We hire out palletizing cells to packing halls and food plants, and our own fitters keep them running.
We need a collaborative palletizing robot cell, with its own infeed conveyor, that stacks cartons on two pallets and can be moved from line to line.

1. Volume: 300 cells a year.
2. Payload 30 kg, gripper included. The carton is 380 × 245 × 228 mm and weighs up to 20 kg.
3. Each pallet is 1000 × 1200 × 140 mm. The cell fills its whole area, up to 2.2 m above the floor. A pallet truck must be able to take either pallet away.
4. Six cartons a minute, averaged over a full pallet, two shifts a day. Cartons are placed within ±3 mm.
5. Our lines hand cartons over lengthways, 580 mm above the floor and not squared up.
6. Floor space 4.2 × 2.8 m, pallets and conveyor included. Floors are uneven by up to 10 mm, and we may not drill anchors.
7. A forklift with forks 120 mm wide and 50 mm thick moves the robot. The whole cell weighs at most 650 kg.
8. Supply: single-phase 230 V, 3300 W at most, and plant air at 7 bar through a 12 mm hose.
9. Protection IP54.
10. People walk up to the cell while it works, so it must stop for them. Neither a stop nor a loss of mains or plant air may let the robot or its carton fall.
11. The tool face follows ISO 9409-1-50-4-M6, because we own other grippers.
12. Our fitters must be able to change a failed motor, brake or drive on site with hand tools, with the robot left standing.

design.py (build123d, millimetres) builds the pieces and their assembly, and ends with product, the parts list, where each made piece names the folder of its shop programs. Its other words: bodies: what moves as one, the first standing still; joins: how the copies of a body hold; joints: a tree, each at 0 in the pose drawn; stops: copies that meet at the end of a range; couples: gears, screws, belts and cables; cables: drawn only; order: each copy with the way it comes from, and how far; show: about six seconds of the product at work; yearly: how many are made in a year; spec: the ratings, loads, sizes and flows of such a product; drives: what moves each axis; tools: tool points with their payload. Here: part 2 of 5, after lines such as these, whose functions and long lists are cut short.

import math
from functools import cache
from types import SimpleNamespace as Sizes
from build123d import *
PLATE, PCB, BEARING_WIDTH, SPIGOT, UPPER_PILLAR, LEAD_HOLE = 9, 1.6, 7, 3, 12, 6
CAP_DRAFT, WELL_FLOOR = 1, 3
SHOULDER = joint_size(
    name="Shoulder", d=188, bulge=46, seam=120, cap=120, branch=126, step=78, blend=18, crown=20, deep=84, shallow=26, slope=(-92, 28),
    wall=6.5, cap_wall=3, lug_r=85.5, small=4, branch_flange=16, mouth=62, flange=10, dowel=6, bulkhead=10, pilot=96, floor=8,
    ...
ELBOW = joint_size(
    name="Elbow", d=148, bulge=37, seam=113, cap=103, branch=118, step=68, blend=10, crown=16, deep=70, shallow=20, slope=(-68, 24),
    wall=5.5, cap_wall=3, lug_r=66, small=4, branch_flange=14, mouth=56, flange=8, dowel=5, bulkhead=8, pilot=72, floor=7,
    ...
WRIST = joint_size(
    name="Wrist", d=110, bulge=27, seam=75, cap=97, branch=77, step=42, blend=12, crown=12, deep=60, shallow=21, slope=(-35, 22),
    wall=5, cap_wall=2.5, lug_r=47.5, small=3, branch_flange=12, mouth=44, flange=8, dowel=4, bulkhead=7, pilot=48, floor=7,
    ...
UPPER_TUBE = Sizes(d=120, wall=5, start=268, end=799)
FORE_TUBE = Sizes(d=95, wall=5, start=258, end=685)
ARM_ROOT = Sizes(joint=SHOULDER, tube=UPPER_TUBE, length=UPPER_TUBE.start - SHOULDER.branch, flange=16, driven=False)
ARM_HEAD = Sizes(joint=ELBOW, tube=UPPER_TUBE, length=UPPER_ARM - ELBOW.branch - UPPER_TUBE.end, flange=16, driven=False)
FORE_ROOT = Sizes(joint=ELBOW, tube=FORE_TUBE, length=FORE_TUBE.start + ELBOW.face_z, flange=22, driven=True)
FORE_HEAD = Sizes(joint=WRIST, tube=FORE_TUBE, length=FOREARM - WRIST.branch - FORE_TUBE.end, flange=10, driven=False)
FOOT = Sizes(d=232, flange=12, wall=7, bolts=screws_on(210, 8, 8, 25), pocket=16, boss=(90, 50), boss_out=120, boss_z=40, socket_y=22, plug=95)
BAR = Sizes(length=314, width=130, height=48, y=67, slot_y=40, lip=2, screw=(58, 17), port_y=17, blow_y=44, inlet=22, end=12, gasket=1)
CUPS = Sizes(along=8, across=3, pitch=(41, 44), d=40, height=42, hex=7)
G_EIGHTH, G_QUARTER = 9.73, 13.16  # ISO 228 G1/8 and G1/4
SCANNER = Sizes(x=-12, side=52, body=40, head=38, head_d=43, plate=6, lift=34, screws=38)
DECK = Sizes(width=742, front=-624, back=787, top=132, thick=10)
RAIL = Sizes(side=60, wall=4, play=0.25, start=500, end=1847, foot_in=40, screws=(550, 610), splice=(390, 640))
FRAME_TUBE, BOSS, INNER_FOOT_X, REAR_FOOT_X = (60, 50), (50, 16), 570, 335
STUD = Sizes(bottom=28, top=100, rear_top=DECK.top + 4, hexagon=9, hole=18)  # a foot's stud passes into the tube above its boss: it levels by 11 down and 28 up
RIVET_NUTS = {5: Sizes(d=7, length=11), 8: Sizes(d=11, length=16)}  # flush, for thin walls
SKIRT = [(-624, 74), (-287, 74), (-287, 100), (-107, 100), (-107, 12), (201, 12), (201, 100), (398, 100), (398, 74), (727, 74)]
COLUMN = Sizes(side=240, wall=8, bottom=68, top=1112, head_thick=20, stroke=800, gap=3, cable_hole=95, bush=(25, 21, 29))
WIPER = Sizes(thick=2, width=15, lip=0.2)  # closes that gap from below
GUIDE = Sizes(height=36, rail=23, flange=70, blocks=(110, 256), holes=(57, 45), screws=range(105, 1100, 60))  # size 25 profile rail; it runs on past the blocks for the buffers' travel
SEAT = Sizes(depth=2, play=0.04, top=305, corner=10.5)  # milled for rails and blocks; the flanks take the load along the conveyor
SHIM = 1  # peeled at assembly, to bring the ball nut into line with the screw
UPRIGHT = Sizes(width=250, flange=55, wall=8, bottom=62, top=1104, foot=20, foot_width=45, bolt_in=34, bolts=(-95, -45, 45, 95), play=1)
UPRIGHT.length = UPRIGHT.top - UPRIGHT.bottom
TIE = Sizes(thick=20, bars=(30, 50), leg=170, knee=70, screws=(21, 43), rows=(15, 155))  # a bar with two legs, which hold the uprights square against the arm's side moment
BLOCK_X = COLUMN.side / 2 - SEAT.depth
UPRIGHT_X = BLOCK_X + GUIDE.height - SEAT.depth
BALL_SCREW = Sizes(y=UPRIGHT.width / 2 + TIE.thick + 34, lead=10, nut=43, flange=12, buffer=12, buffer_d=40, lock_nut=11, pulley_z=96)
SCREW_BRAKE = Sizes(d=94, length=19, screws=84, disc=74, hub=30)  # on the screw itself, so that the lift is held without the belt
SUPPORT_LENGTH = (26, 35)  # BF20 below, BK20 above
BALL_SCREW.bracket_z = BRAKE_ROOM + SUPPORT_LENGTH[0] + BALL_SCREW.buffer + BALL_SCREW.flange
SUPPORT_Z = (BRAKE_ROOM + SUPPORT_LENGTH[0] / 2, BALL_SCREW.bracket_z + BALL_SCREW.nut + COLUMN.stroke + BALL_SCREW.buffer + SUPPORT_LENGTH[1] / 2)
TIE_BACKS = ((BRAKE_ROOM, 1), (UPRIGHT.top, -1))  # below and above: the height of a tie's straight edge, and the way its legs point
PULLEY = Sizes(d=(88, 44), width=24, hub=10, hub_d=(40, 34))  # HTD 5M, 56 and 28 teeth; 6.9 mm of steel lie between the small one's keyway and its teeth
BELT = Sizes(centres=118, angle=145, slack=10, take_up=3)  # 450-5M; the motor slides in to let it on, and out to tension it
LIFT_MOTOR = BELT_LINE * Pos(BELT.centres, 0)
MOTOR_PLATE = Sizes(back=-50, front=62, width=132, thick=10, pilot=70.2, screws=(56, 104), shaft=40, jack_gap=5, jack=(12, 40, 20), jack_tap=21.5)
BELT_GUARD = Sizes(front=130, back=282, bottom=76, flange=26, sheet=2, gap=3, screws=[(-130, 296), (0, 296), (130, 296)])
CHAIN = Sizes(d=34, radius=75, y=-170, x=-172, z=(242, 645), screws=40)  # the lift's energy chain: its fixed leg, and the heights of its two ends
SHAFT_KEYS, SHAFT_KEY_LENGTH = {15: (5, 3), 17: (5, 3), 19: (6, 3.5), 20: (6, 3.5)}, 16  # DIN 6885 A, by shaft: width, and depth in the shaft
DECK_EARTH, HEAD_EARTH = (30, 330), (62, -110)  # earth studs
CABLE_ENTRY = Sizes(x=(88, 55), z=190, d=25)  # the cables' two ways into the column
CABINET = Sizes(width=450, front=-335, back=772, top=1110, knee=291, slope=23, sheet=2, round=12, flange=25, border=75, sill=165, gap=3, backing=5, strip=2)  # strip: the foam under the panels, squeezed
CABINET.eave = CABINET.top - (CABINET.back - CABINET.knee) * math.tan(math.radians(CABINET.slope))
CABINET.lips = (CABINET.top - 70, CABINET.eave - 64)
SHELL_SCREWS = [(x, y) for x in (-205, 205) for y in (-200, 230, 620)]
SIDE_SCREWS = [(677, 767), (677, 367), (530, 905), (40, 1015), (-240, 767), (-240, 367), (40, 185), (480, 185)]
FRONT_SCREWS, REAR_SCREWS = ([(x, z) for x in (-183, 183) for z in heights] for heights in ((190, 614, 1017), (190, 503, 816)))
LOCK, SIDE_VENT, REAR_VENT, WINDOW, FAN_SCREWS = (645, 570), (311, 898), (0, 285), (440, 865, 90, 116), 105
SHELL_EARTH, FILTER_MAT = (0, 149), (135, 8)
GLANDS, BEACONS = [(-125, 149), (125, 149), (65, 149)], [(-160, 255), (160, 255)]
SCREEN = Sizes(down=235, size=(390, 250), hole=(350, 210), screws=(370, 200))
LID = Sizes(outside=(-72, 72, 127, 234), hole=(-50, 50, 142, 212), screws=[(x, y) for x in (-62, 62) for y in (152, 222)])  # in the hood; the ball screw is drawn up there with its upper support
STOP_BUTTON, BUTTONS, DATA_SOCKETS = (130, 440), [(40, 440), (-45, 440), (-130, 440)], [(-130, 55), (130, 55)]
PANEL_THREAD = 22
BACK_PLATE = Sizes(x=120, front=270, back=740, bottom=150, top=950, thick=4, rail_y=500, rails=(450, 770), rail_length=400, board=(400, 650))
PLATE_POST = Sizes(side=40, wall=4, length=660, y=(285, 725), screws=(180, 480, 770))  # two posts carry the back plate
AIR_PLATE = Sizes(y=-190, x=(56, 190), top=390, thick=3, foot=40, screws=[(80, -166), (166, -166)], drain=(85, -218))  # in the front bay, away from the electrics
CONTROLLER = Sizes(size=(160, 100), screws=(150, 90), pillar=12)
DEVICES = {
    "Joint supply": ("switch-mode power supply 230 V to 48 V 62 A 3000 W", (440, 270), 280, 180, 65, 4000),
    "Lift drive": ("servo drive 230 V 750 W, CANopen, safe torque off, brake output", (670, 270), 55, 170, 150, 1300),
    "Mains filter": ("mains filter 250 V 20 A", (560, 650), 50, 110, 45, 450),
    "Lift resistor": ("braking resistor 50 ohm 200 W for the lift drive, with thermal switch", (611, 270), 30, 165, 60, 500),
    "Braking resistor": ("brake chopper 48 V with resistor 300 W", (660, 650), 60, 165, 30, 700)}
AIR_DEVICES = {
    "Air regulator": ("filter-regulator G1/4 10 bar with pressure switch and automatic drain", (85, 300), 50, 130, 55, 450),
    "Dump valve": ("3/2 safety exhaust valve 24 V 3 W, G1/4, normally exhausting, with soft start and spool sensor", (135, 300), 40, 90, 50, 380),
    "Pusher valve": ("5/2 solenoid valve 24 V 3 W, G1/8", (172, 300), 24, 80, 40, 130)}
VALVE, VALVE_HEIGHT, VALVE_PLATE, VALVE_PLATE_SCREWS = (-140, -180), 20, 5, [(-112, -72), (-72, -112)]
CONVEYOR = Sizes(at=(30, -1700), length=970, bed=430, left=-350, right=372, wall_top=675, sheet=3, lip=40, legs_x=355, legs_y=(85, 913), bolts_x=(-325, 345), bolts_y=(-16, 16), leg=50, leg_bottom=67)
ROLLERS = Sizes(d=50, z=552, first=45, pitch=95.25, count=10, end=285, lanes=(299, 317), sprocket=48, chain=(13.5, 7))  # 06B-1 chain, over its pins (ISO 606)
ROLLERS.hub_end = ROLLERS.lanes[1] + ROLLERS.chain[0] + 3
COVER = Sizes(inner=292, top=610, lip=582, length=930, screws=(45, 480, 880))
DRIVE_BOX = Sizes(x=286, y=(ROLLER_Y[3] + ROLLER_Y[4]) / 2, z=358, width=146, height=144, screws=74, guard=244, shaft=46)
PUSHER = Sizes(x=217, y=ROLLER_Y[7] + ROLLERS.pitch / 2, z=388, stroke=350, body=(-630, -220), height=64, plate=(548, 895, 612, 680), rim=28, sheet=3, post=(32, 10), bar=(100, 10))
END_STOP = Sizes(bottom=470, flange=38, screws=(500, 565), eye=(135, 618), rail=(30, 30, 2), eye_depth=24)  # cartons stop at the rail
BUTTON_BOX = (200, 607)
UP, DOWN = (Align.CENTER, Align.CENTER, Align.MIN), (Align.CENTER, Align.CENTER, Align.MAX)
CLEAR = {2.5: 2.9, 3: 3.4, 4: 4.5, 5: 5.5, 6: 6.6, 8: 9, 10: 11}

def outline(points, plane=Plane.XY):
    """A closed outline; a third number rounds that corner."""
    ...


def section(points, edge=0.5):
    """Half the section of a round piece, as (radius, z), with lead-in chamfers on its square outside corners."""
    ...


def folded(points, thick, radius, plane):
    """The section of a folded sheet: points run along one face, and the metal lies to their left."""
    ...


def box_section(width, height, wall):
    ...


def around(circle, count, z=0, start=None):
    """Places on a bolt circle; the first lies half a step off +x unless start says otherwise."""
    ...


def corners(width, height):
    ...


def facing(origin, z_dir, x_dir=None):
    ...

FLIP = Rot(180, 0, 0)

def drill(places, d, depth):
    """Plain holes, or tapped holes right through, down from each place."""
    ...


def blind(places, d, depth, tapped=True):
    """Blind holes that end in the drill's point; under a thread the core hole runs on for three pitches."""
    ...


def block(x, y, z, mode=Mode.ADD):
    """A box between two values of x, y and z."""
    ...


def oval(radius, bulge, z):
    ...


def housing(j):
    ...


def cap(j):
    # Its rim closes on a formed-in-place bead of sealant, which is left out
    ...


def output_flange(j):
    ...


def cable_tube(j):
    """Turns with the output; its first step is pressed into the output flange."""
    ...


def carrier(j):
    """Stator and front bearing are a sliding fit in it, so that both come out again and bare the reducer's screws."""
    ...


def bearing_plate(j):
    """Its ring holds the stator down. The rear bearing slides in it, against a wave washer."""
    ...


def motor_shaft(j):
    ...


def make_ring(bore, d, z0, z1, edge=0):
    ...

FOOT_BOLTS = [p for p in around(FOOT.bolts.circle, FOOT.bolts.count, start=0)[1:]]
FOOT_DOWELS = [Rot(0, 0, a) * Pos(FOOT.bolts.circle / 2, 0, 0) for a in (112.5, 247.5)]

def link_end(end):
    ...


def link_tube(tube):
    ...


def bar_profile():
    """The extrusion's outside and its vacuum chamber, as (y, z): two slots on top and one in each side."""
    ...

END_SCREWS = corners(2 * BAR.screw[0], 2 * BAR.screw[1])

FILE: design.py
def end_outline():
    y, z = BAR.width / 2, BAR.height / 2
    return outline([(-y, -z, 2), (y, -z, 2), (y, z, 3), (-y, z, 3)])


def make_bar_gasket():
    with BuildPart() as part:
        extrude(end_outline(), BAR.gasket)
        extrude(outline(bar_profile()[1]), BAR.gasket, mode=Mode.SUBTRACT)
        drill([(*p, BAR.gasket) for p in END_SCREWS], CLEAR[5], BAR.gasket)
    return part.part


def end_plate(thick):
    with BuildPart() as part:
        extrude(end_outline(), thick)
        drill([(*p, thick) for p in END_SCREWS], CLEAR[5], thick)
        with BuildSketch(Plane.XY.offset(thick)):
            with Locations(*[(math.copysign(BAR.width / 2, x), y) for x, y in END_SCREWS]):
                SlotCenterToCenter(BAR.width - 2 * BAR.screw[0], 10)
        extrude(amount=-3, mode=Mode.SUBTRACT)
    return part.part


def make_end_plate():
    return end_plate(BAR.end)


EJECTOR_PLACES = [Pos(side * BAR.port_y, 0, 0) for side in (-1, 1)]
AIR_INLET, BLOW_INLET = (facing((-y, BAR.height / 2, BAR.inlet / 2), (0, 1, 0)) for y in (BAR.port_y, BAR.blow_y))
GALLERY, BLOW_OUTLET = facing((BAR.width / 2, 0, BAR.inlet / 2), (1, 0, 0)), Pos(-BAR.blow_y, 7, 0) * FLIP


def make_inlet_plate():
    with BuildPart() as part:
        add(end_plate(BAR.inlet))
        drill([Pos(0, 0, BAR.inlet) * p for p in EJECTOR_PLACES], 13, BAR.inlet)
        # Air reaches both ejectors by a plugged gallery; blow-off air goes straight into the chamber
        drill([AIR_INLET], G_QUARTER, 9)
        drill([AIR_INLET], 11.8, BAR.height / 2)
        drill([GALLERY], 8, 10)
        drill([GALLERY], 6.8, BAR.width / 2 + BAR.port_y)
        drill([BLOW_INLET], G_EIGHTH, 8)
        blind([BLOW_INLET], 8.8, 22, tapped=False)
        drill([BLOW_OUTLET], 5, BAR.inlet / 2)
    return part.part


def make_ejector():
    """Multi-stage cartridge with barbed lands: air enters at its neck, draws through its side ports and leaves at the front."""
    barbs = [[(6.55, z), (6.55, z + 1.5), (6.3, z + 3)] for z in (0, 3, 16)]
    with BuildPart() as part:
        revolve(section([(0, -70), (8, -70), (8, 0), *barbs[0], *barbs[1], (5, 6), (5, 16), *barbs[2], (3, 19), (3, -66), (0, -66)], 0), Axis.Z)
        with Locations((0, 0, 11), (0, 0, -25), (0, 0, -50)):
            Cylinder(2, 20, rotation=(90, 0, 0), mode=Mode.SUBTRACT)
    return part.part


def make_fitting(d, flats, height, bore):
    """Push-in fitting for 8 mm tube."""
    with BuildPart() as part:
        with BuildSketch():
            RegularPolygon(flats / 2, 6, major_radius=False)
        extrude(amount=height - 3)
        Cylinder(6.5, height, align=UP)
        Cylinder(d / 2, 6, align=DOWN)
        drill([(0, 0, height)], 8.2, 10)
        drill([(0, 0, height)], bore, height + 6)
    return part.part


def make_cup_stem():
    """G1/8 nipple with a restrictor: with a row of eight cups uncovered, a bar still holds -0.5 bar."""
    with BuildPart() as part:
        with BuildSketch():
            RegularPolygon(7.5, 6, major_radius=False)
        extrude(amount=CUPS.hex)
        Cylinder(G_EIGHTH / 2, 5.5, align=DOWN)
        Cylinder(4, CUPS.hex + 9, align=UP)
        drill([(0, 0, CUPS.hex + 9)], 0.7, 25)
    return part.part


def make_cup():
    r, h = CUPS.d / 2, CUPS.height
    with BuildPart() as part:
        revolve(section([(4, 0), (8, 0), (8, 10), (r, 17), (r, 18), (12, 23), (r, 28), (r, 29), (12, 34), (r, h - 1), (r, h), (r - 1, h),
                         (9.5, 34), (17.5, 28.5), (9.5, 23), (17.5, 17.5), (4, 10)], 0), Axis.Z)
    return part.part


def make_slot_nut():
    with BuildPart() as part:
        Box(18, 12, 6, align=DOWN)
        drill([(0, 0)], 6, 6)
    return part.part


SCANNER_BACK = 90  # the side with the head's rib and the lead
SCANNER_GLAND = Rot(0, 0, SCANNER_BACK) * facing((SCANNER.side / 2 + 8, 0, 12), (1, 0, 0))
SCANNER_SCREWS = [(SCANNER.x + x, y) for x, y in corners(SCANNER.screws, SCANNER.screws)]


def make_scanner_plate():
    with BuildPart() as part:
        with BuildSketch() as plate:
            add(oval(WRIST.r - 6, WRIST.bulge, 0))
            with Locations(*[lug[:2] for lug in WRIST.lugs]):
                Circle(9)
            with Locations(*[Pos(-WRIST.bulge / 2, 0) * Rot(0, 0, a) * Pos(reach, 0) for a, reach in ((0, 66), (180, 66), (90, 56), (270, 56))]):
                SlotOverall(30, 18)
            with Locations(*[lug[:2] for lug in WRIST.lugs], *SCANNER_SCREWS):
                Circle(CLEAR[3] / 2, mode=Mode.SUBTRACT)
        extrude(plate.sketch, SCANNER.plate)
    return part.part


def post_length(lug):
    return WRIST.cap + SCANNER.lift - lug[2] - WELL_FLOOR


def make_scanner_post(lug):
    length = post_length(lug)
    with BuildPart() as part:
        with BuildSketch():
            RegularPolygon(2.5, 6, major_radius=False)
        extrude(amount=length)
        Cylinder(1.5, 9, align=DOWN)
        drill([(0, 0, length)], 3, 8)
    return part.part


def make_scanner():
    s = SCANNER
    with BuildPart() as part:
        with BuildSketch():
            RectangleRounded(s.side, s.side, 5)
        extrude(amount=s.body)
        chamfer(part.edges().group_by(Axis.Z)[-1], 2)
        with Locations((0, 0, s.body)):
            Cone(s.head_d / 2, s.head_d / 2 - 2.5, s.head, align=UP)
        fillet(part.edges().group_by(Axis.Z)[-1], 2)
        with Locations(Rot(0, 0, SCANNER_BACK) * Pos(s.head_d / 2 - 1, 0, s.body)):
            Box(8, 7, s.head - 3, align=UP)
        with Locations(SCANNER_GLAND):
            Cylinder(4.5, 9, align=DOWN)
        drill([Pos(*p) * FLIP for p in corners(s.screws, s.screws)], 3, 8)
    return part.part


def make_socket(d, flange, length, stud):
    """A round keyed panel socket, with its plug locked on."""
    with BuildPart() as part:
        revolve(section([(0, -stud), (d / 2, -stud), (d / 2, 0), (flange / 2, 0), (flange / 2, 3), (0.4 * flange, 3), (0.4 * flange, 0.25 * length), (flange / 2, 0.25 * length),
                         (flange / 2, 0.55 * length), (0.4 * flange, 0.6 * length), (0.3 * flange, length), (0, length)], 0), Axis.Z)
    return part.part


# ---------------------------------------------------------------- the made pieces of each joint size, and of the links
def make_shoulder_housing():
    return housing(SHOULDER)


def make_shoulder_cap():
    return cap(SHOULDER)


def make_shoulder_output_flange():
    return output_flange(SHOULDER)


def make_shoulder_cable_tube():
    return cable_tube(SHOULDER)


def make_shoulder_carrier():
    return carrier(SHOULDER)


def make_shoulder_bearing_plate():
    return bearing_plate(SHOULDER)


def make_shoulder_motor_shaft():
    return motor_shaft(SHOULDER)


def make_elbow_housing():
    return housing(ELBOW)


def make_elbow_cap():
    return cap(ELBOW)


def make_elbow_output_flange():
    return output_flange(ELBOW)


def make_elbow_cable_tube():
    return cable_tube(ELBOW)


def make_elbow_carrier():
    return carrier(ELBOW)


def make_elbow_bearing_plate():
    return bearing_plate(ELBOW)


def make_elbow_motor_shaft():
    return motor_shaft(ELBOW)


def make_wrist_housing():
    return housing(WRIST)


def make_wrist_cap():
    return cap(WRIST)


def make_wrist_output_flange():
    return output_flange(WRIST)


def make_wrist_cable_tube():
    return cable_tube(WRIST)


def make_wrist_carrier():
    return carrier(WRIST)


def make_wrist_bearing_plate():
    return bearing_plate(WRIST)


def make_wrist_motor_shaft():
    return motor_shaft(WRIST)


def make_upper_arm_root():
    return link_end(ARM_ROOT)


def make_upper_arm_head():
    return link_end(ARM_HEAD)


def make_forearm_root():
    return link_end(FORE_ROOT)


def make_forearm_head():
    return link_end(FORE_HEAD)


def make_upper_arm_tube():
    return link_tube(UPPER_TUBE)


def make_forearm_tube():
    return link_tube(FORE_TUBE)


# ---------------------------------------------------------------- base: plates and tubes
LIFT_MOTOR_SCREWS = [Pos(p.position) for p in around(90, 4)]
MOTOR_PLATE_SCREWS = [LIFT_MOTOR * Pos(*p) for p in corners(*MOTOR_PLATE.screws)]
SCREW_BRAKE_SCREWS = around(SCREW_BRAKE.screws, 3, start=90)
UPRIGHT_BOLTS = [(side * (UPRIGHT_X + UPRIGHT.bolt_in), y) for side in (-1, 1) for y in UPRIGHT.bolts]
DECK_TAPS = {4: [Pos(0, BALL_SCREW.y) * p for p in SCREW_BRAKE_SCREWS], 6: [*SHELL_SCREWS, *AIR_PLATE.screws, *BELT_GUARD.screws, DECK_EARTH], 8: MOTOR_PLATE_SCREWS, 10: UPRIGHT_BOLTS}
REAR_FEET = [(side * REAR_FOOT_X, DECK.back - FRAME_TUBE[0] / 2) for side in (-1, 1)]  # their studs come up through the deck
DECK_TUBE_LENGTH = DECK.back - FRAME_TUBE[0] - DECK.front


def make_deck():
    u = UPRIGHT
    with BuildPart() as part:
        block((-DECK.width / 2, DECK.width / 2), (DECK.front, DECK.back), (-DECK.thick, 0))
        # Well for the pedestal, slot for the motor's pulley, ways for the screw and the drain, and tapped holes
        with BuildSketch():
            Rectangle(2 * (UPRIGHT_X + 2 * u.wall), u.width + 2 * u.play)
            with GridLocations(0, u.width - u.wall, 1, 2):
                Rectangle(2 * (UPRIGHT_X + u.flange + u.play), u.wall + 2 * u.play)
            with Locations(LIFT_MOTOR * Pos((BELT.take_up - BELT.slack) / 2, 0)):
                SlotCenterToCenter(BELT.slack + BELT.take_up, PULLEY.d[1] + 10)
        extrude(amount=-DECK.thick, mode=Mode.SUBTRACT)
        drill([(0, BALL_SCREW.y)], 26, DECK.thick)
        drill([AIR_PLATE.drain], 12, DECK.thick)
        drill(REAR_FEET, STUD.hole, DECK.thick)
        for d, places in DECK_TAPS.items():
            drill(places, d, DECK.thick)
    return part.part


def box_tube(width, height, wall, length, holes=()):
    """holes: (diameter, places), each through one wall."""
    with BuildPart() as part:
        extrude(box_section(width, height, wall), length)
        for d, places in holes:
            drill(places, d, wall)
    return part.part


def under_tube(height, *lengths):
    return [facing((0, -height / 2, z), (0, -1, 0)) for z in lengths]


# The ways for the feet's studs
REAR_TUBE_STUDS = [turn * p for turn in (Rot(0, 0, 0), Rot(0, 0, 180)) for p in under_tube(FRAME_TUBE[1], *[DECK.width / 2 + x for x, _ in REAR_FEET])]
FRONT_BEAM_STUDS = under_tube(RAIL.side, RAIL.start)
PALLET_RAIL_STUDS = under_tube(RAIL.side, INNER_FOOT_X - RAIL.start, RAIL.end - RAIL.foot_in - RAIL.start)


def make_deck_tube():
    return box_tube(*FRAME_TUBE, 3, DECK_TUBE_LENGTH)


def make_rear_tube():
    return box_tube(*FRAME_TUBE, 3, DECK.width, [(STUD.hole, REAR_TUBE_STUDS)])


def make_front_beam():
    return box_tube(RAIL.side, RAIL.side, RAIL.wall, 2 * RAIL.start, [(STUD.hole, FRONT_BEAM_STUDS)])


PALLET_RAIL_HOLES = {side: [facing((side * RAIL.side / 2, 0, x - RAIL.start), (side, 0, 0)) for x in RAIL.screws] for side in (-1, 1)}  # in both walls, so that it fits either side


def make_pallet_rail():
    return box_tube(RAIL.side, RAIL.side, RAIL.wall, RAIL.end - RAIL.start, [(RIVET_NUTS[8].d, PALLET_RAIL_HOLES[-1] + PALLET_RAIL_HOLES[1]), (STUD.hole, PALLET_RAIL_STUDS)])


def make_rail_splice():
    half, length = RAIL.side / 2 + RAIL.play, RAIL.splice[1] - RAIL.splice[0]
    top = RAIL.side / 2
    with BuildPart() as part:
        extrude(folded([(-half, -20), (-half, top), (half, top), (half, -20)], 4, 4, Plane.XY), length)
        drill([facing((half + 4, 0, x - RAIL.splice[0]), (1, 0, 0)) for x in RAIL.screws], CLEAR[8], 2 * half + 8)
    return part.part


def make_skirt():
    """Side of the base: notched for forks, and run down in the middle to guide the pallet."""
    under = DECK.top - DECK.thick
    with BuildPart() as part:
        extrude(outline([*[(*p, 5) if 0 < k < len(SKIRT) - 1 else p for k, p in enumerate(SKIRT)], (SKIRT[-1][0], under), (SKIRT[0][0], under)]), 5)
    return part.part


def make_foot_boss():
    with BuildPart() as part:
        Box(BOSS[0], BOSS[0], BOSS[1], align=DOWN)
        drill([(0, 0)], 16, BOSS[1])
    return part.part


def make_tube_plug(width, height, wall):
    with BuildPart() as part:
        with BuildSketch():
            RectangleRounded(width, height, 2 * wall)
        extrude(amount=3)
        extrude(box_section(width - 2 * wall, height - 2 * wall, wall / 2), -12)
    return part.part


def make_foot_stud(top):
    with BuildPart() as part:
        Cylinder(8, top - STUD.bottom, align=UP)
        with BuildSketch():
            RegularPolygon(11, 6, major_radius=False)
        extrude(amount=STUD.hexagon)
    return part.part


def make_foot_dish(d):
    with BuildPart() as part:
        revolve(section([(0, 9), (d / 2, 9), (d / 2, 19, 3), (14, 28), (0, 28)], 0), Axis.Z)
    return part.part


def make_foot_pad(d):
    return make_ring(0, d, 0, 9)


def make_black_foot():
    with BuildPart() as part:
        revolve(section([(0, 0), (46, 0), (46, 8, 3), (36, 28, 8), (0, 28)], 0), Axis.Z)
    return part.part


# ---------------------------------------------------------------- lift
BLOCK_SCREWS = corners(*GUIDE.holes)
SUPPORT_SCREWS = ([(-35, 0), (35, 0)], corners(70, 19))  # BF20 and BK20
BRACKET_SCREWS = corners(100, 20)
NUT_SCREWS = around(51, 4)
BRACKET_HEIGHT = 40


def block_places(sides=(-1, 1)):
    """The face of each guide block on the column: z points outward, y up."""
    return [facing((side * BLOCK_X, 0, z), (side, 0, 0), (0, side, 0)) for side in sides for z in GUIDE.blocks]


BRACKET_FACE = facing((0, COLUMN.side / 2, BALL_SCREW.bracket_z + BRACKET_HEIGHT / 2), (0, 1, 0), (-1, 0, 0))


ENTRY_PLACES = [facing((x, -COLUMN.side / 2, CABLE_ENTRY.z), (0, -1, 0)) for x in CABLE_ENTRY.x]
CHAIN_ENDS = [facing((x, y, z), (0, -1, 0), (1, 0, 0)) for x, y, z in ((CHAIN.x + 2 * CHAIN.radius, -COLUMN.side / 2, CHAIN.z[0]), (CHAIN.x, -UPRIGHT.width / 2, CHAIN.z[1]))]
CHAIN_END_SCREWS = [Pos(0, side * CHAIN.screws / 2) for side in (-1, 1)]
ON_COLUMN = Pos(0, 0, -COLUMN.bottom)
BLOCK_TAPS = {side: [ON_COLUMN * face * Pos(*p) for face in block_places([side]) for p in BLOCK_SCREWS] for side in (-1, 1)}
COLUMN_HOLES = {d: [ON_COLUMN * p for p in places] for d, places in (
    (5, [CHAIN_ENDS[0] * p for p in CHAIN_END_SCREWS]), (8, [BRACKET_FACE * Pos(*p) for p in BRACKET_SCREWS]),
    (CABLE_ENTRY.d, ENTRY_PLACES))}  # taps for the chain and the bracket, and the cables' ways in


def make_column():
    half, top = (GUIDE.flange + SEAT.play) / 2, SEAT.top - COLUMN.bottom
    with BuildPart() as part:
        extrude(box_section(COLUMN.side, COLUMN.side, COLUMN.wall), COLUMN.top - COLUMN.head_thick - COLUMN.bottom)
        for side, taps in BLOCK_TAPS.items():
            seat = outline([(-half, 0), (half, 0), (half, top, SEAT.corner), (-half, top, SEAT.corner)], Plane.YZ.offset(side * BLOCK_X))
            extrude(seat, SEAT.depth, dir=(side, 0, 0), mode=Mode.SUBTRACT)
            drill(taps, 6, COLUMN.wall - SEAT.depth)
        for d, places in COLUMN_HOLES.items():
            drill(places, d, COLUMN.wall)
    return part.part


FOOT_TURN = Rot(0, 0, -90)
HEAD_CABLE_HOLES = [(side * COLUMN.cable_hole, -COLUMN.cable_hole) for side in (-1, 1)]


def column_outline(grow=0):
    half = COLUMN.side / 2 + grow
    return rectangle(-half, half, -half, half, 2 * COLUMN.wall + grow)


def head_outline():
    return outline(column_outline())


def make_column_wiper():
    """Drawn unbent, a little into the column."""
    return flat(WIPER.thick, column_outline(WIPER.width), [column_outline(-WIPER.lip)])


def make_chain_end(stand_off):
    """Mounting bracket of the energy chain, with the square frame that the chain's end sits in."""
    half = CHAIN.d / 2 + 2
    with BuildPart() as part:
        Box(2 * half, CHAIN.screws + 16, 3, align=UP)
        Box(2 * half, 26, stand_off + half, align=UP)
        with Locations((0, 0, stand_off)):
            Box(CHAIN.d + 1, 26, CHAIN.d + 1, mode=Mode.SUBTRACT)
        drill([Pos(0, 0, 3) * p for p in CHAIN_END_SCREWS], CLEAR[5], 3)
    return part.part


def make_column_head():
    c = COLUMN
    with BuildPart() as part:
        extrude(head_outline(), -c.head_thick)
        drill([FOOT_TURN * p for p in FOOT_BOLTS], FOOT.bolts.d, c.head_thick)
        blind([FOOT_TURN * p for p in FOOT_DOWELS], 6, 10, tapped=False)
        blind(VALVE_PLATE_SCREWS, 5, 11)
        drill([HEAD_EARTH], 6, c.head_thick)
        drill(HEAD_CABLE_HOLES, c.bush[0], c.head_thick)
    return part.part


def make_head_grommet():
    """Lines the cables' way out through the column's head, and grips what hangs below it."""
    body, bore, collar = (d / 2 for d in COLUMN.bush)
    with BuildPart() as part:
        revolve(section([(bore, 2), (collar, 2), (collar, 0), (body, 0), (body, -COLUMN.head_thick), (bore, -COLUMN.head_thick)], 0), Axis.Z)
    return part.part


def make_column_grommet():
    r, wall = CABLE_ENTRY.d / 2, COLUMN.wall
    with BuildPart() as part:
        revolve(section([(r - 2, 2), (r + 2, 2), (r + 2, 0), (r, 0), (r, -wall), (r + 1, -wall), (r + 1, -wall - 2), (r - 2, -wall - 2)], 0), Axis.Z)
    return part.part


def make_earth_stud():
    """M6 stud with a toothed washer, a ring lug and its nut."""
    with BuildPart() as part:
        Cylinder(3, 7, align=DOWN)
        Cylinder(3, 12, align=UP)
        Cylinder(6, 2.5, align=UP)
        block((0, 14), (-2.5, 2.5), (1, 5))
        with BuildSketch():
            RegularPolygon(5, 6, major_radius=False)
        extrude(amount=8)
    return part.part


UPRIGHT_HOLES = [facing((0, SEAT.depth, z - UPRIGHT.bottom), (0, -1, 0)) for z in GUIDE.screws]
# In both flanges, so that it fits either side: taps for the ties and for the chain's fixed end
UPRIGHT_TAPS = {d: [facing((side * UPRIGHT.width / 2, y, z - UPRIGHT.bottom), (side, 0, 0)) for side in (-1, 1) for y, z in places] for d, places in (
    (8, [(y, back + up * row) for y in TIE.screws for back, up in TIE_BACKS for row in TIE.rows]), (5, [(-CHAIN.x - UPRIGHT_X, CHAIN.z[1] + p.position.Y) for p in CHAIN_END_SCREWS]))}


def make_upright():
    u, y, half = UPRIGHT, UPRIGHT.width / 2, (GUIDE.rail + SEAT.play) / 2
    with BuildPart() as part:
        extrude(outline([(-y, 0), (y, 0), (y, u.flange), (y - u.wall, u.flange), (y - u.wall, u.wall), (u.wall - y, u.wall), (u.wall - y, u.flange), (-y, u.flange)]), u.length)
        block((-half, half), (0, SEAT.depth), (0, u.length), Mode.SUBTRACT)
        drill(UPRIGHT_HOLES, CLEAR[6], u.wall - SEAT.depth)
        for d, places in UPRIGHT_TAPS.items():
            drill(places, d, u.wall)
    return part.part


UPRIGHT_FOOT_HOLES = [(x, UPRIGHT.bolt_in, UPRIGHT.foot) for x in UPRIGHT.bolts]


def make_upright_foot():
    """Welded between the upright's flanges, and bolted to the deck."""
    u = UPRIGHT
    with BuildPart() as part:
        block((u.wall - u.width / 2, u.width / 2 - u.wall), (u.wall, u.wall + u.foot_width), (0, u.foot))
        drill(UPRIGHT_FOOT_HOLES, CLEAR[10], u.foot)
    return part.part


def make_well_pan():
    """Closes the pedestal, and with it the cabinet, from below."""
    y, under, bottom = UPRIGHT.width / 2 + UPRIGHT.play + 2, DECK.top - DECK.thick, UPRIGHT.bottom - 4
    with BuildPart() as part:
        extrude(folded([(-y, under), (-y, bottom), (y, bottom), (y, under)], 2, 2, Plane.YZ), UPRIGHT_X + UPRIGHT.wall, both=True)
    return part.part


TIE_HOLES = [(side * (UPRIGHT_X + x), row, TIE.thick) for side in (-1, 1) for x in TIE.screws for row in TIE.rows]

TIE_TAPS = [[(x, y + up * (z - back), TIE.thick) for x, y in screws] for screws, (back, up), z in zip(SUPPORT_SCREWS, TIE_BACKS, SUPPORT_Z)]


def tie(bar, taps):
    outer = UPRIGHT_X + UPRIGHT.flange
    half = [(outer, 0, 3), (outer, TIE.leg, 3), (UPRIGHT_X, TIE.leg, 3), (UPRIGHT_X, bar, TIE.knee)]
    with BuildPart() as part:
        extrude(outline(half + [(-x, *rest) for x, *rest in half[::-1]]), TIE.thick)
        drill(taps, 8, TIE.thick)
        drill(TIE_HOLES, CLEAR[8], TIE.thick)
    return part.part


def make_pedestal_tie():
    return tie(TIE.bars[0], TIE_TAPS[0])


def make_bearing_tie():
    return tie(TIE.bars[1], TIE_TAPS[1])


def guide_section(play=0):
    """Size 25 profile rail, seen from the block's face."""
    w = GUIDE.rail / 2
    half = [(w, GUIDE.height + 1 * bool(play)), (w, 28), (w - 3, 25), (w - 3, 22), (w, 19), (w, 14 - play)]
    half = [(x + play, z) for x, z in half]
    return outline(half + [(-x, z) for x, z in half[::-1]], Plane.XZ)


RAIL_TAPS = [Pos(0, z - UPRIGHT.bottom, GUIDE.height) for z in GUIDE.screws]


def make_guide_rail(length, taps):
    with BuildPart() as part:
        extrude(guide_section(), length, dir=(0, 1, 0))
        drill(taps, 6, 13)
    return part.part


def make_guide_block():
    with BuildPart() as part:
        block((-GUIDE.flange / 2, GUIDE.flange / 2), (-29, 29), (0, 14))
        block((-23, 23), (-42, 42), (0.5, 30.5))
        extrude(guide_section(0.05), 50, both=True, mode=Mode.SUBTRACT)
        drill([(*p, 14) for p in BLOCK_SCREWS], CLEAR[6], 14)
    return part.part


BRACKET = Sizes(back=COLUMN.side / 2 + SHIM - BALL_SCREW.y, half=62, ear=16, nose=33, bore=40, tapped=15)
BRACKET_HOLES = [facing((x, BRACKET.back, BRACKET_HEIGHT / 2 + z), (0, -1, 0)) for x, z in BRACKET_SCREWS]


def bracket_outline():
    b = BRACKET
    half = [(b.half, b.back), (b.half, b.back + b.ear), (b.nose, b.back + b.ear, 9), (b.nose, b.nose, 12)]
    return outline(half + [(-x, *rest) for x, *rest in half[::-1]])


def make_nut_bracket():
    with BuildPart() as part:
        extrude(bracket_outline(), BRACKET_HEIGHT)
        drill([(0, 0, BRACKET_HEIGHT)], BRACKET.bore, BRACKET_HEIGHT)
        blind([FLIP * p for p in NUT_SCREWS], 6, BRACKET.tapped)
        drill(BRACKET_HOLES, CLEAR[8], BRACKET.ear)
    return part.part


def make_bracket_shim():
    with BuildPart() as part:
        Box(2 * BRACKET.half, BRACKET_HEIGHT, SHIM, align=UP)
        drill([(*p, SHIM) for p in BRACKET_SCREWS], CLEAR[8], SHIM)
    return part.part


def make_ball_nut():
    b = BALL_SCREW
    with BuildPart() as part:
        revolve(section([(12.55, -b.flange), (31, -b.flange), (31, 0), (19.98, 0), (19.98, b.nut), (12.55, b.nut)], 0), Axis.Z)
        drill(NUT_SCREWS, CLEAR[6], b.flange)
    return part.part


def key_seat(d):
    return facing((d / 2 - SHAFT_KEYS[d][1], 0, 0), (1, 0, 0), (0, 0, 1))


def shaft_keyway(d, z):
    with BuildSketch(Pos(0, 0, z) * key_seat(d)) as sketch:
        SlotOverall(SHAFT_KEY_LENGTH, SHAFT_KEYS[d][0])
    return sketch.sketch


def hub_keyway(d, z0, z1):
    width, sunk = SHAFT_KEYS[d]
    block((0, d / 2 + width - sunk + 0.3), (-width / 2, width / 2), (z0, z1), Mode.SUBTRACT)


def hub_tap(radius, z=0):
    """The set screw of a hub stands a quarter turn from its key."""
    return facing((0, radius, z), (0, 1, 0))


PULLEY_TOP, MOTOR_FACE = BALL_SCREW.pulley_z + PULLEY.width, DECK.top + MOTOR_PLATE.thick
PULLEY_KEY_Z, BRAKE_KEY_Z, SPROCKET_KEY_Z = (BALL_SCREW.pulley_z + 6, PULLEY_TOP - 4), DECK.top + SCREW_BRAKE.length / 2, sum(ROLLERS.lanes, ROLLERS.chain[0]) / 2 - DRIVE_BOX.x
PULLEY_TAPS = [hub_tap(d / 2, PULLEY.width + PULLEY.hub / 2) for d in PULLEY.hub_d]  # in the hubs, clear of the teeth
LOCK_NUT_Z = SUPPORT_Z[1] + SUPPORT_LENGTH[1] / 2 + 0.1


def make_ball_screw():
    low, high = SUPPORT_Z[0] + SUPPORT_LENGTH[0] / 2, SUPPORT_Z[1] - SUPPORT_LENGTH[1] / 2
    bottom, top = BALL_SCREW.pulley_z - PULLEY.hub, LOCK_NUT_Z + BALL_SCREW.lock_nut
    with BuildPart() as part:
        revolve(section([(0, bottom), (8.5, bottom), (8.5, PULLEY_TOP), (10, PULLEY_TOP), (10, low + 0.1), (12.5, low + 0.1),
                         (12.5, high - 0.1), (10, high - 0.1), (10, top), (0, top)], 0), Axis.Z)
        for d, z in ((17, PULLEY_KEY_Z[0]), (20, BRAKE_KEY_Z)):
            extrude(shaft_keyway(d, z), 5, mode=Mode.SUBTRACT)
    return part.part


def make_screw_brake():
    """Coil, springs, armature and cover plate round the friction disc; its screws are sunk."""
    b, hole = SCREW_BRAKE, SCREW_BRAKE.hub / 2 + 1
    with BuildPart() as part:
        revolve(section([(hole, 0), (b.d / 2, 0), (b.d / 2, b.length), (hole, b.length), (hole, b.length - 2), (b.disc / 2 + 1, b.length - 2),
                         (b.disc / 2 + 1, b.length - 6), (hole, b.length - 6)], 0), Axis.Z)
        for d, depth in ((CLEAR[4], b.length), (7.5, 7)):
            drill([Pos(0, 0, b.length) * p for p in SCREW_BRAKE_SCREWS], d, depth)
    return part.part


def make_screw_brake_disc():
    b = SCREW_BRAKE
    with BuildPart() as part:
        revolve(section([(10.025, 1), (b.hub / 2, 1), (b.hub / 2, b.length - 5.85), (b.disc / 2, b.length - 5.85), (b.disc / 2, b.length - 2.15),
                         (b.hub / 2, b.length - 2.15), (b.hub / 2, b.length - 1), (10.025, b.length - 1)], 0), Axis.Z)
        hub_keyway(20, 0, b.length)
    return part.part


def make_screw_lock_nut():
    """The screw, with column and arm on it, hangs from the upper support by this nut."""
    with BuildPart() as part:
        Box(30, 30, BALL_SCREW.lock_nut, align=UP)
        drill([(0, 0, BALL_SCREW.lock_nut)], 20, BALL_SCREW.lock_nut)
    return part.part


def make_screw_support(length, screws):
    with BuildPart() as part:
        block((-44, 44), (-length / 2, length / 2), (0, 30))
        block((-26, 26), (-length / 2, length / 2), (0, 60))
        drill([facing((0, length / 2, 34), (0, 1, 0))], 20.05, length)
        drill([(*p, 30) for p in screws], CLEAR[8], 30)
    return part.part


def make_pulley(k, bore, flanged):
    """Only the small pulley has flanges, so that the belt slides on from below."""
    r, hub, width, top = PULLEY.d[k] / 2, PULLEY.hub_d[k] / 2, PULLEY.width, PULLEY.width + PULLEY.hub
    rim = [(r + 3, 0), (r + 3, 1.5), (r, 1.5), (r, width - 1.5), (r + 3, width - 1.5), (r + 3, width)] if flanged else [(r, 0), (r, width)]
    with BuildPart() as part:
        revolve(section([(bore / 2 + 0.01, 0), *rim, (hub, width), (hub, top), (bore / 2 + 0.01, top)], 0), Axis.Z)
        hub_keyway(bore, 0, top)
        drill([PULLEY_TAPS[k]], 4, hub)
    return part.part


JACK_TAP = facing((MOTOR_PLATE.front, 0, MOTOR_PLATE.thick / 2), (1, 0, 0))
JACK_HOLE = facing((MOTOR_PLATE.jack[0], 0, MOTOR_PLATE.thick / 2), (1, 0, 0))
JACK_PLACE = LIFT_MOTOR * Pos(MOTOR_PLATE.front + MOTOR_PLATE.jack_gap, 0, DECK.top)


def make_motor_plate():
    """Slides on the deck. A jack screw draws it out to tension the belt and four screws clamp it, all from above."""
    m = MOTOR_PLATE
    with BuildPart() as part:
        extrude(outline(rectangle(m.back, m.front, -m.width / 2, m.width / 2, 5)), m.thick)
        with BuildSketch():
            Circle(m.pilot / 2)
            with Locations(*[(x + (BELT.slack - BELT.take_up) / 2, y) for x, y in corners(*m.screws)]):
                SlotCenterToCenter(BELT.slack + BELT.take_up, CLEAR[8])
        extrude(amount=m.thick, mode=Mode.SUBTRACT)
        drill([Pos(0, 0, m.thick) * p for p in LIFT_MOTOR_SCREWS], 6, m.thick)
        blind([JACK_TAP], 5, m.jack_tap)
    return part.part


def make_jack_block():
    thick, length, height = MOTOR_PLATE.jack
    with BuildPart() as part:
        block((0, thick), (-length / 2, length / 2), (0, height))
        drill([JACK_HOLE], CLEAR[5], thick)
    return part.part


def make_loop(radii, distance, thick, width):
    """A belt or chain round two wheels, the first at the origin and the second along +x."""
    lean = math.asin((radii[0] - radii[1]) / distance)
    with BuildPart() as part:
        with BuildSketch():
            for grow, mode in ((thick, Mode.ADD), (0, Mode.SUBTRACT)):
                a, b = (Vector(math.sin(lean), math.cos(lean)) * (r + grow) for r in radii)
                with BuildLine():
                    Line((a.X, a.Y), (distance + b.X, b.Y))
                    ThreePointArc((distance + b.X, b.Y), (distance + radii[1] + grow, 0), (distance + b.X, -b.Y))
                    Line((distance + b.X, -b.Y), (a.X, -a.Y))
                    ThreePointArc((a.X, -a.Y), (-radii[0] - grow, 0), (a.X, a.Y))
                make_face(mode=mode)
        extrude(amount=width)
    return part.part


def make_belt_guard():
    """A tray under the deck, between the deck tubes; the well pan closes its front."""
    g, under = BELT_GUARD, DECK.top - DECK.thick
    top = under - g.sheet
    with BuildPart() as part:
        extrude(folded([(g.front, g.bottom), (g.back, g.bottom), (g.back, top), (g.back + g.flange, top)], g.sheet, 2, Plane.YZ), UPRIGHT_X + UPRIGHT.flange - g.gap, both=True)
        drill([(*p, under) for p in g.screws], CLEAR[6], g.sheet)
    return part.part


def make_lift_motor():
    with BuildPart() as part:
        Box(80, 80, 8, align=UP)
        with BuildSketch():
            RegularPolygon(38, 8, major_radius=False, rotation=22.5)
        extrude(amount=135)
        Cylinder(33, 165, align=UP)
        Cylinder(34.9, 3, align=DOWN)
        block((-12, 12), (30, 54), (100, 128))
        drill([Pos(0, 0, 8) * p for p in LIFT_MOTOR_SCREWS], CLEAR[6], 8)
        drill([(0, 0, 100)], 19.1, 103)
        drill([(0, 0, 90)], 40.2, 60)
    return part.part


def make_lift_motor_shaft():
    with BuildPart() as part:
        revolve(section([(0, -MOTOR_PLATE.shaft), (9.5, -MOTOR_PLATE.shaft), (9.5, 30.1), (20, 30.1), (20, 89.9), (9.5, 89.9), (9.5, 99), (0, 99)], 0), Axis.Z)
        extrude(shaft_keyway(19, PULLEY_KEY_Z[1] - MOTOR_FACE), 5, mode=Mode.SUBTRACT)
    return part.part


VALVE_SCREWS = [(0, -28), (0, 28)]
VALVE_TAPS = [(VALVE[0] + x, VALVE[1] + y, VALVE_PLATE) for x, y in VALVE_SCREWS]


def make_valve_plate():
    """It rides on the column, on two spacers."""
    with BuildPart() as part:
        extrude(outline([(-104, -62), (-165, -62, 8), (-165, -232, 8), (-110, -232, 8), (-62, -125, 8), (-62, -104), (-80, -104), (-88, -110), (-110, -110), (-110, -88), (-104, -80)]), VALVE_PLATE)
        drill([(*p, VALVE_PLATE) for p in VALVE_PLATE_SCREWS], CLEAR[5], VALVE_PLATE)
        drill(VALVE_TAPS, 4, VALVE_PLATE)
    return part.part


SWITCH_PORT = facing((15, -16, VALVE_HEIGHT / 2), (1, 0, 0))


def make_valve():
    with BuildPart() as part:
        Box(30, 70, VALVE_HEIGHT, align=UP)
        block((15, 35), (-2, 34), (0, VALVE_HEIGHT))
        with Locations(facing((0, 0, VALVE_HEIGHT / 2), (0, 1, 0))):
            Cylinder(7, 100)
        drill([(*p, VALVE_HEIGHT) for p in VALVE_SCREWS], CLEAR[4], VALVE_HEIGHT)
        drill([SWITCH_PORT], G_QUARTER, 8)
    return part.part


def make_vacuum_switch():
    """It sits on the blow-off line, which is shut at the valve and open to both bars' chambers."""
    with BuildPart() as part:
        with BuildSketch():
            RegularPolygon(8, 6, major_radius=False)
        extrude(amount=6)
        Cylinder(7.5, 26, align=UP)
        Cylinder(G_QUARTER / 2, 6, align=DOWN)
    return part.part


# ---------------------------------------------------------------- cabinet; sides are drawn as (y, z), ends as (x, z)
def side_corners(inset, bottom):
    c, slope = CABINET, math.radians(CABINET.slope)
    return [(c.front + inset, bottom), (c.back - inset, bottom), (c.back - inset, c.eave - inset * math.tan(math.pi / 4 - slope / 2)),
            (c.knee - inset * math.tan(slope / 2), c.top - inset), (c.front + inset, c.top - inset)]


def rounded(points, radius):
    return [(*p, radius) for p in points]


def side_flange(start, end, mitres):
    """One round-cornered flange of a side frame; its ends are mitred so that the corner closes and can be welded."""
    c, way = CABINET, (end - start).normalized()
    inner, length = c.round - c.sheet, (end - start).length
    frame = Plane(origin=end, z_dir=-way, x_dir=Vector(way.Y, -way.X))
    with BuildPart() as flange:
        extrude(folded([(-1, 0), (c.round, 0), (c.round, c.flange)], c.sheet, inner, Plane.XY.offset(-inner)), length + 2 * inner)
        block((-2, 0), (-1, c.flange), (-2 * inner, length + 2 * inner), Mode.SUBTRACT)
        for z, sign, mitre in ((0, -1, mitres[1]), (length, 1, mitres[0])):
            reach = inner * math.tan(math.radians(mitre / 2))
            slices = []
            for angle in (-6, 12, 30, 51, 54, 66, 78, 90):  # the first half of the bend is relieved
                ear = min(reach * math.sin(math.radians(angle)), 6) if angle > 51 else -reach * math.cos(math.radians(mitre))
                edge = z + sign * (ear - 0.5 * bool(mitre))
                ray = Plane(origin=(0, c.round, 0), x_dir=(math.sin(math.radians(angle)), -math.cos(math.radians(angle)), 0), z_dir=(-math.cos(math.radians(angle)), -math.sin(math.radians(angle)), 0))
                slices.append(outline([(inner - 1, edge), (c.round + 1, edge), (c.round + 1, z + sign * 20), (inner - 1, z + sign * 20)], ray))
            loft(slices, ruled=True, mode=Mode.SUBTRACT)
            block((0, 20), (c.round, c.round + 1), (edge, z + sign * 20), Mode.SUBTRACT)
            block((0, 20), (c.round, 40), (z + sign * (reach - 0.5 * bool(mitre)), z + sign * 20), Mode.SUBTRACT)
    return frame.location * flange.part


def make_left_frame():
    """Its outer face lies on z = 0, and the flanges rise from it."""
    c = CABINET
    points = side_corners(c.round, DECK.top)
    web, turns = [Vector(*p) for p in points[1:] + points[:1]], (0, 90 - c.slope, c.slope, 90, 0)
    feet = [(y, c.width / 2 - x) for x, y in SHELL_SCREWS if x > 0]
    with BuildPart() as part:
        extrude(outline(points), c.sheet)
        extrude(outline(rounded(side_corners(c.border, c.sill), 3)), c.sheet, mode=Mode.SUBTRACT)
        add([side_flange(web[k], web[k + 1], turns[k:k + 2]) for k in range(4)])
        for y, inward in feet:  # tabs for the screws into the deck
            block((y - 33, y + 33), (DECK.top, DECK.top + 6), (0, c.sheet), Mode.SUBTRACT)
            extrude(folded([(DECK.top, 32), (DECK.top, 0), (DECK.top + 8, 0)], c.sheet, 2, Plane.YZ.offset(y - 30)), 60)
            drill([facing((y, DECK.top, inward), (0, -1, 0))], CLEAR[6], c.sheet)
    return part.part


def make_right_frame():
    with BuildPart() as part:
        add(mirror(make_left_frame(), Plane.XY, mode=Mode.PRIVATE))
    return part.part


SLOPE = Pos(0, CABINET.knee, CABINET.top) * Rot(-CABINET.slope, 0, 0)
SCREEN_PLACE = SLOPE * Pos(0, SCREEN.down)
HOOD_HOLES = [SLOPE * Pos(*p) for p in (STOP_BUTTON, *BUTTONS, *DATA_SOCKETS)] + [Pos(*p, CABINET.top) for p in BEACONS]


def make_hood():
    c = CABINET
    with BuildPart() as part:
        extrude(folded([(c.back, c.lips[1]), (c.back, c.eave), (c.knee, c.top), (c.front, c.top), (c.front, c.lips[0])], c.sheet, 4, Plane.YZ), c.width / 2 - c.flange, both=True)
        extrude(outline(column_outline(COLUMN.gap), Plane.XY.offset(c.top)), c.sheet, dir=(0, 0, -1), mode=Mode.SUBTRACT)
        with BuildSketch(SCREEN_PLACE):
            RectangleRounded(*SCREEN.hole, 3)
        extrude(amount=-c.sheet, mode=Mode.SUBTRACT)
        extrude(outline(rectangle(*LID.hole), Plane.XY.offset(c.top)), c.sheet, dir=(0, 0, -1), mode=Mode.SUBTRACT)
        drill([(*p, c.top) for p in LID.screws], RIVET_NUTS[5].d, c.sheet)
        drill(HOOD_HOLES, PANEL_THREAD + 0.3, c.sheet)
        drill([SCREEN_PLACE * Pos(*p) for p in corners(*SCREEN.screws)], CLEAR[4], c.sheet)
    return part.part


def flat(thick, outside, windows=(), holes=()):
    """A flat panel from z = 0 up: its outline, its windows, and holes as (diameter, places)."""
    with BuildPart() as part:
        extrude(outline(outside), thick)
        for window in windows:
            extrude(outline(window), thick, mode=Mode.SUBTRACT)
        for d, places in holes:
            drill([(*p, thick) for p in places], d, thick)
    return part.part


def rectangle(x0, x1, y0, y1, radius=2):
    return rounded([(x0, y0), (x1, y0), (x1, y1), (x0, y1)], radius)


def vent(centre, d, pitch=10):
    grid = [((i + k % 2 / 2) * pitch, k * pitch * math.sqrt(3) / 2) for i in range(-9, 9) for k in range(-9, 10)]
    return [(centre[0] + x, centre[1] + y) for x, y in grid if math.hypot(x, y) < d / 2 - 3]


def make_hood_lid():
    return flat(CABINET.sheet, rectangle(*LID.outside), holes=[(CLEAR[5], LID.screws)])


def make_lid_gasket():
    return flat(CABINET.strip, rectangle(*LID.outside), [rectangle(*LID.hole)], [(CLEAR[5], LID.screws)])


def side_windows():
    """What a side's backing and its foam strip leave open."""
    c, (y, z, width, height) = CABINET, WINDOW
    notch = rectangle(y - width / 2 - 9, y + width / 2 + 9, z - height / 2 - 9, z + height / 2 + 9, 3)  # for the isolator's gasket
    return [rounded(side_corners(c.border + 35, c.sill + 35), 10), notch]


def make_side_backing():
    c = CABINET
    return flat(c.backing, rounded(side_corners(c.border - 20, c.sill - 18), 5), side_windows(), [(5, SIDE_SCREWS)])


def end_window(lip):
    half = CABINET.width / 2 - CABINET.round - 43
    return rectangle(-half, half, CABINET.sill + 45, lip - 42, 10)


def end_backing(lip, screws, glands):
    half = CABINET.width / 2 - CABINET.round - 1
    return flat(CABINET.backing, rectangle(-half, half, DECK.top, lip + 20), [end_window(lip)], [(5, screws), *glands])


def make_front_backing():
    return end_backing(CABINET.lips[0], FRONT_SCREWS, [(PANEL_THREAD + 0.3, GLANDS), (6, [SHELL_EARTH])])


def make_rear_backing():
    return end_backing(CABINET.lips[1], REAR_SCREWS, [])


def side_panel_outline():
    return rounded(side_corners(CABINET.border + CABINET.gap, CABINET.sill + CABINET.gap), 2)


def end_panel_outline(lip):
    half = CABINET.width / 2 - CABINET.flange - CABINET.gap
    return rectangle(-half, half, CABINET.sill + CABINET.gap, lip - CABINET.gap)


def make_side_strip():
    """Foam between a panel and its backing, drawn squeezed."""
    return flat(CABINET.strip, side_panel_outline(), side_windows(), [(CLEAR[5], SIDE_SCREWS)])


def make_end_strip(lip, screws):
    return flat(CABINET.strip, end_panel_outline(lip), [end_window(lip)], [(CLEAR[5], screws)])


def make_left_panel():
    return flat(CABINET.sheet, side_panel_outline(), holes=[(CLEAR[5], SIDE_SCREWS), (PANEL_THREAD + 0.3, [LOCK])])


def make_right_panel():
    y, z, width, height = WINDOW
    fan = [(SIDE_VENT[0] + u, SIDE_VENT[1] + v) for u, v in corners(FAN_SCREWS, FAN_SCREWS)]
    return flat(CABINET.sheet, side_panel_outline(), [rectangle(y - width / 2, y + width / 2, z - height / 2, z + height / 2)],
                [(CLEAR[5], SIDE_SCREWS), (6, vent(SIDE_VENT, 115)), (CLEAR[4], fan)])


def make_front_panel():
    return flat(CABINET.sheet, end_panel_outline(CABINET.lips[0]), holes=[(CLEAR[5], FRONT_SCREWS)])


def make_rear_panel():
    return flat(CABINET.sheet, end_panel_outline(CABINET.lips[1]), holes=[(CLEAR[5], REAR_SCREWS), (6, vent(REAR_VENT, 130))])


# ---------------------------------------------------------------- controls
def on_plate(y, z):
    return facing((BACK_PLATE.x, y, z), (-1, 0, 0), (0, -1, 0))


def on_air_plate(x, z):
    return facing((x, AIR_PLATE.y, z), (0, -1, 0), (1, 0, 0))


DEVICE_PLACES = {name: on(*device[1]) for devices, on in ((DEVICES, on_plate), (AIR_DEVICES, on_air_plate)) for name, device in devices.items()}
DIN_RAILS = [on_plate(BACK_PLATE.rail_y, z) for z in BACK_PLATE.rails]
ISOLATOR = Sizes(place=facing((BACK_PLATE.x + BACK_PLATE.thick, *WINDOW[:2]), (1, 0, 0), (0, 1, 0)), size=(104, 130, 93), recess=(84, 110, 15), gasket=10)
RAIL_SCREWS = [Pos(side * (BACK_PLATE.rail_length / 2 - 10), 0, 0) for side in (-1, 1)]


def ears(height):
    return [Pos(0, side * (height / 2 + 7), 0) for side in (-1, 1)]


def device_taps(devices):
    return [DEVICE_PLACES[name] * p for name, (_, _, _, height, *_) in devices.items() for p in ears(height)]


BACK_PLATE_TAPS = {4: device_taps(DEVICES) + [rail * p for rail in DIN_RAILS for p in RAIL_SCREWS] + [ISOLATOR.place * p for p in ears(ISOLATOR.size[1])],
                   3: [on_plate(*BACK_PLATE.board) * Pos(*p) for p in corners(*CONTROLLER.screws)]}
BACK_PLATE_SCREWS = [on_plate(y, z) for y in PLATE_POST.y for z in PLATE_POST.screws]
PLATE_POST_TAPS = [facing((-PLATE_POST.side / 2, 0, z - DECK.top), (-1, 0, 0)) for z in PLATE_POST.screws]


def make_back_plate():
    b = BACK_PLATE
    with BuildPart() as part:
        extrude(outline([(b.front, b.bottom), (b.back, b.bottom), (b.back, b.top - 150), (520, b.top), (b.front, b.top)], Plane.YZ.offset(b.x)), b.thick)
        drill(BACK_PLATE_SCREWS, CLEAR[5], b.thick)
        for d, places in BACK_PLATE_TAPS.items():
            drill(places, d, b.thick)
    return part.part


def make_plate_post():
    p = PLATE_POST
    return box_tube(p.side, p.side, p.wall, p.length, [(5, PLATE_POST_TAPS)])


def make_air_plate():
    a = AIR_PLATE
    with BuildPart() as part:
        extrude(folded([(a.y, a.top), (a.y, DECK.top), (a.y + a.foot, DECK.top)], a.thick, a.thick, Plane.YZ.offset(a.x[0])), a.x[1] - a.x[0], dir=(1, 0, 0))
        drill([(*p, DECK.top + a.thick) for p in a.screws], CLEAR[6], a.thick)
        drill(device_taps(AIR_DEVICES), 4, a.thick)
    return part.part


def make_device(width, height, depth):
    """A boxed unit with two fixing ears and a terminal strip."""
    with BuildPart() as part:
        Box(width, height, depth, align=UP)
        Box(min(width, 40), height + 28, 2, align=UP)
        block((5 - width / 2, width / 2 - 5), (5 - height / 2, 20 - height / 2), (depth, depth + 8))
        drill([Pos(0, 0, 2) * p for p in ears(height)], CLEAR[4], 2)
    return part.part


def make_isolator():
    """Its closed case stands behind the panel's window, with the handle in a recess."""
    width, height, depth = ISOLATOR.size
    with BuildPart() as part:
        Box(width, height, depth, align=UP)
        Box(40, height + 28, 2, align=UP)
        with Locations((0, 0, depth)):
            Box(*ISOLATOR.recess, align=DOWN, mode=Mode.SUBTRACT)
        drill([Pos(0, 0, 2) * p for p in ears(height)], CLEAR[4], 2)
    return part.part


def make_isolator_gasket():
    """Seals the panel's window to the isolator's face; drawn unsqueezed."""
    with BuildPart() as part:
        Box(*ISOLATOR.size[:2], ISOLATOR.gasket, align=DOWN)
        Box(*ISOLATOR.recess[:2], ISOLATOR.gasket, align=DOWN, mode=Mode.SUBTRACT)
    return part.part


def make_isolator_handle():
    with BuildPart() as part:
        Box(50, 14, 14, align=UP)
        fillet(part.edges().filter_by(Axis.X).group_by(Axis.Z)[-1], 4)
    return part.part


def make_din_rail():
    """Top-hat rail EN 60715, 35 x 7.5."""
    with BuildPart() as part:
        extrude(folded([(-17.5, 6.5), (-13.5, 6.5), (-13.5, 0), (13.5, 0), (13.5, 6.5), (17.5, 6.5)], 1, 0.3, Plane.YZ), BACK_PLATE.rail_length / 2, both=True)
        drill([Pos(0, 0, 1) * p for p in RAIL_SCREWS], CLEAR[4], 1)
    return part.part


def make_rail_device(width, height, depth):
    """A unit that clips over the lips of the 35 mm rail."""
    with BuildPart() as part:
        block((-width / 2, width / 2), (-height / 2, height / 2), (4, 0.7 * depth))
        block((-width / 2, width / 2), (-22, 22), (4, depth))
        block((-width, width), (-17.5, 17.5), (6.5, 7.5), Mode.SUBTRACT)
        block((-width, width), (-16.9, 16.9), (4, 7), Mode.SUBTRACT)
    return part.part


def make_controller_board():
    with BuildPart() as part:
        with BuildSketch():
            RectangleRounded(*CONTROLLER.size, 3)
        extrude(amount=PCB)
        drill([(*p, PCB) for p in corners(*CONTROLLER.screws)], 3.2, PCB)
    return part.part


def make_fan():
    with BuildPart() as part:
        with BuildSketch():
            RectangleRounded(120, 120, 6)
            Circle(57, mode=Mode.SUBTRACT)
            Circle(22)
            with PolarLocations(39, 7):
                Rectangle(42, 12)
        extrude(amount=25)
        drill([Pos(*p) * FLIP for p in corners(FAN_SCREWS, FAN_SCREWS)], 4, 12)
    return part.part


def make_screen():
    with BuildPart() as part:
        with BuildSketch():
            RectangleRounded(*SCREEN.size, 8)
        extrude(amount=9)
        chamfer(part.edges().group_by(Axis.Z)[-1], 1.5)
        block((-172, 172), (-97, 97), (8.5, 9), Mode.SUBTRACT)
        with BuildSketch():
            RectangleRounded(SCREEN.hole[0] - 2, SCREEN.hole[1] - 2, 3)
        extrude(amount=-40)
        drill([Pos(*p) * FLIP for p in corners(*SCREEN.screws)], 4, 7)
    return part.part


def make_panel_part(d, height, top_d=None, bore=0):
    """A button, socket, lock or gland for a 22 mm panel hole."""
    with BuildPart() as part:
        revolve(section([(bore / 2, -22), (PANEL_THREAD / 2, -22), (PANEL_THREAD / 2, 0), (d / 2, 0), (d / 2, 0.6 * height), ((top_d or d - 3) / 2, height), (bore / 2, height)], 0), Axis.Z)
    return part.part


LOCK_CAM = Sizes(z=-22.2, thick=3, width=16, crank=24, reach=45, square=8)
LOCK_TAP = Pos(0, 0, LOCK_CAM.z - LOCK_CAM.thick) * FLIP


def make_lock_barrel():
    c = LOCK_CAM
    with BuildPart() as part:
        revolve(section([(0, c.z), (8, c.z), (8, c.z + 0.1), (6.95, c.z + 0.1), (6.95, 6.1), (8.5, 6.1), (8.5, 7), (0, 7)], 0), Axis.Z)
        block((-c.square / 2, c.square / 2), (-c.square / 2, c.square / 2), (c.z - c.thick, c.z))
        block((-4, 4), (-1, 1), (-8, 7), Mode.SUBTRACT)
        drill([LOCK_TAP], 6, 9)
    return part.part


def make_lock_cam():
    """It reaches behind the frame's backing."""
    c, grip = LOCK_CAM, -CABINET.sheet - CABINET.strip - CABINET.backing - 0.1
    with BuildPart() as part:
        extrude(folded([(c.reach, grip), (c.crank, grip), (c.crank, c.z), (-10, c.z)], c.thick, 1, Plane.XZ), c.width / 2, both=True)
        block((-c.square / 2, c.square / 2), (-c.square / 2, c.square / 2), (c.z - c.thick, c.z), Mode.SUBTRACT)
    return part.part


def make_panel_nut():
    with BuildPart() as part:
        with BuildSketch():
            RegularPolygon(13.5, 6, major_radius=False)
            Circle(PANEL_THREAD / 2, mode=Mode.SUBTRACT)
        extrude(amount=5)
    return part.part


def make_dome(d, height, neck, cap=0):
    """A beacon's lens with its cap, or the mushroom of the stop button."""
    crown = [(cap / 2, height), (cap / 2, height + 3), (0, height + 3)] if cap else [(0, height)]
    with BuildPart() as part:
        revolve(section([(0, 0), (neck / 2, 0), (neck / 2 + 0.1, 0.4 * height), (d / 2, 0.4 * height + 1), (d / 2, height, 0.45 * height), *crown], 0), Axis.Z)
    return part.part


# ---------------------------------------------------------------- conveyor
def beside(x, y, z):
    """A place on the left or the right face of the conveyor, looking outward."""
    side = math.copysign(1, x)
    return facing((x, y, z), (side, 0, 0), (0, side, 0))


LEFT_FACE, RIGHT_FACE = CONVEYOR.left - CONVEYOR.sheet, CONVEYOR.right + CONVEYOR.sheet
STOP_SCREW_Y = CONVEYOR.length - END_STOP.flange + 12
CYLINDER_SCREWS = [(x, PUSHER.y + side * 42) for x in (-290, -235) for side in (-1, 1)]
BED_BOLTS_Y = [y + dy for y in (*CONVEYOR.legs_y, PUSHER.y) for dy in CONVEYOR.bolts_y]
POST_X, POST_Z = PUSHER.x + PUSHER.sheet, PUSHER.z - 26
PUSHER_SCREWS = [(PUSHER.y + side * ROLLERS.pitch, PUSHER.z + up * 14) for side in (-1, 1) for up in (-1, 1)]
BUTTON_BOX_SCREWS = [(BUTTON_BOX[0] + side * 24, BUTTON_BOX[1] - 15) for side in (-1, 1)]
COVER_SCREW_Z, GUARD_LENGTH = COVER.lip + 10, CONVEYOR.length - 5
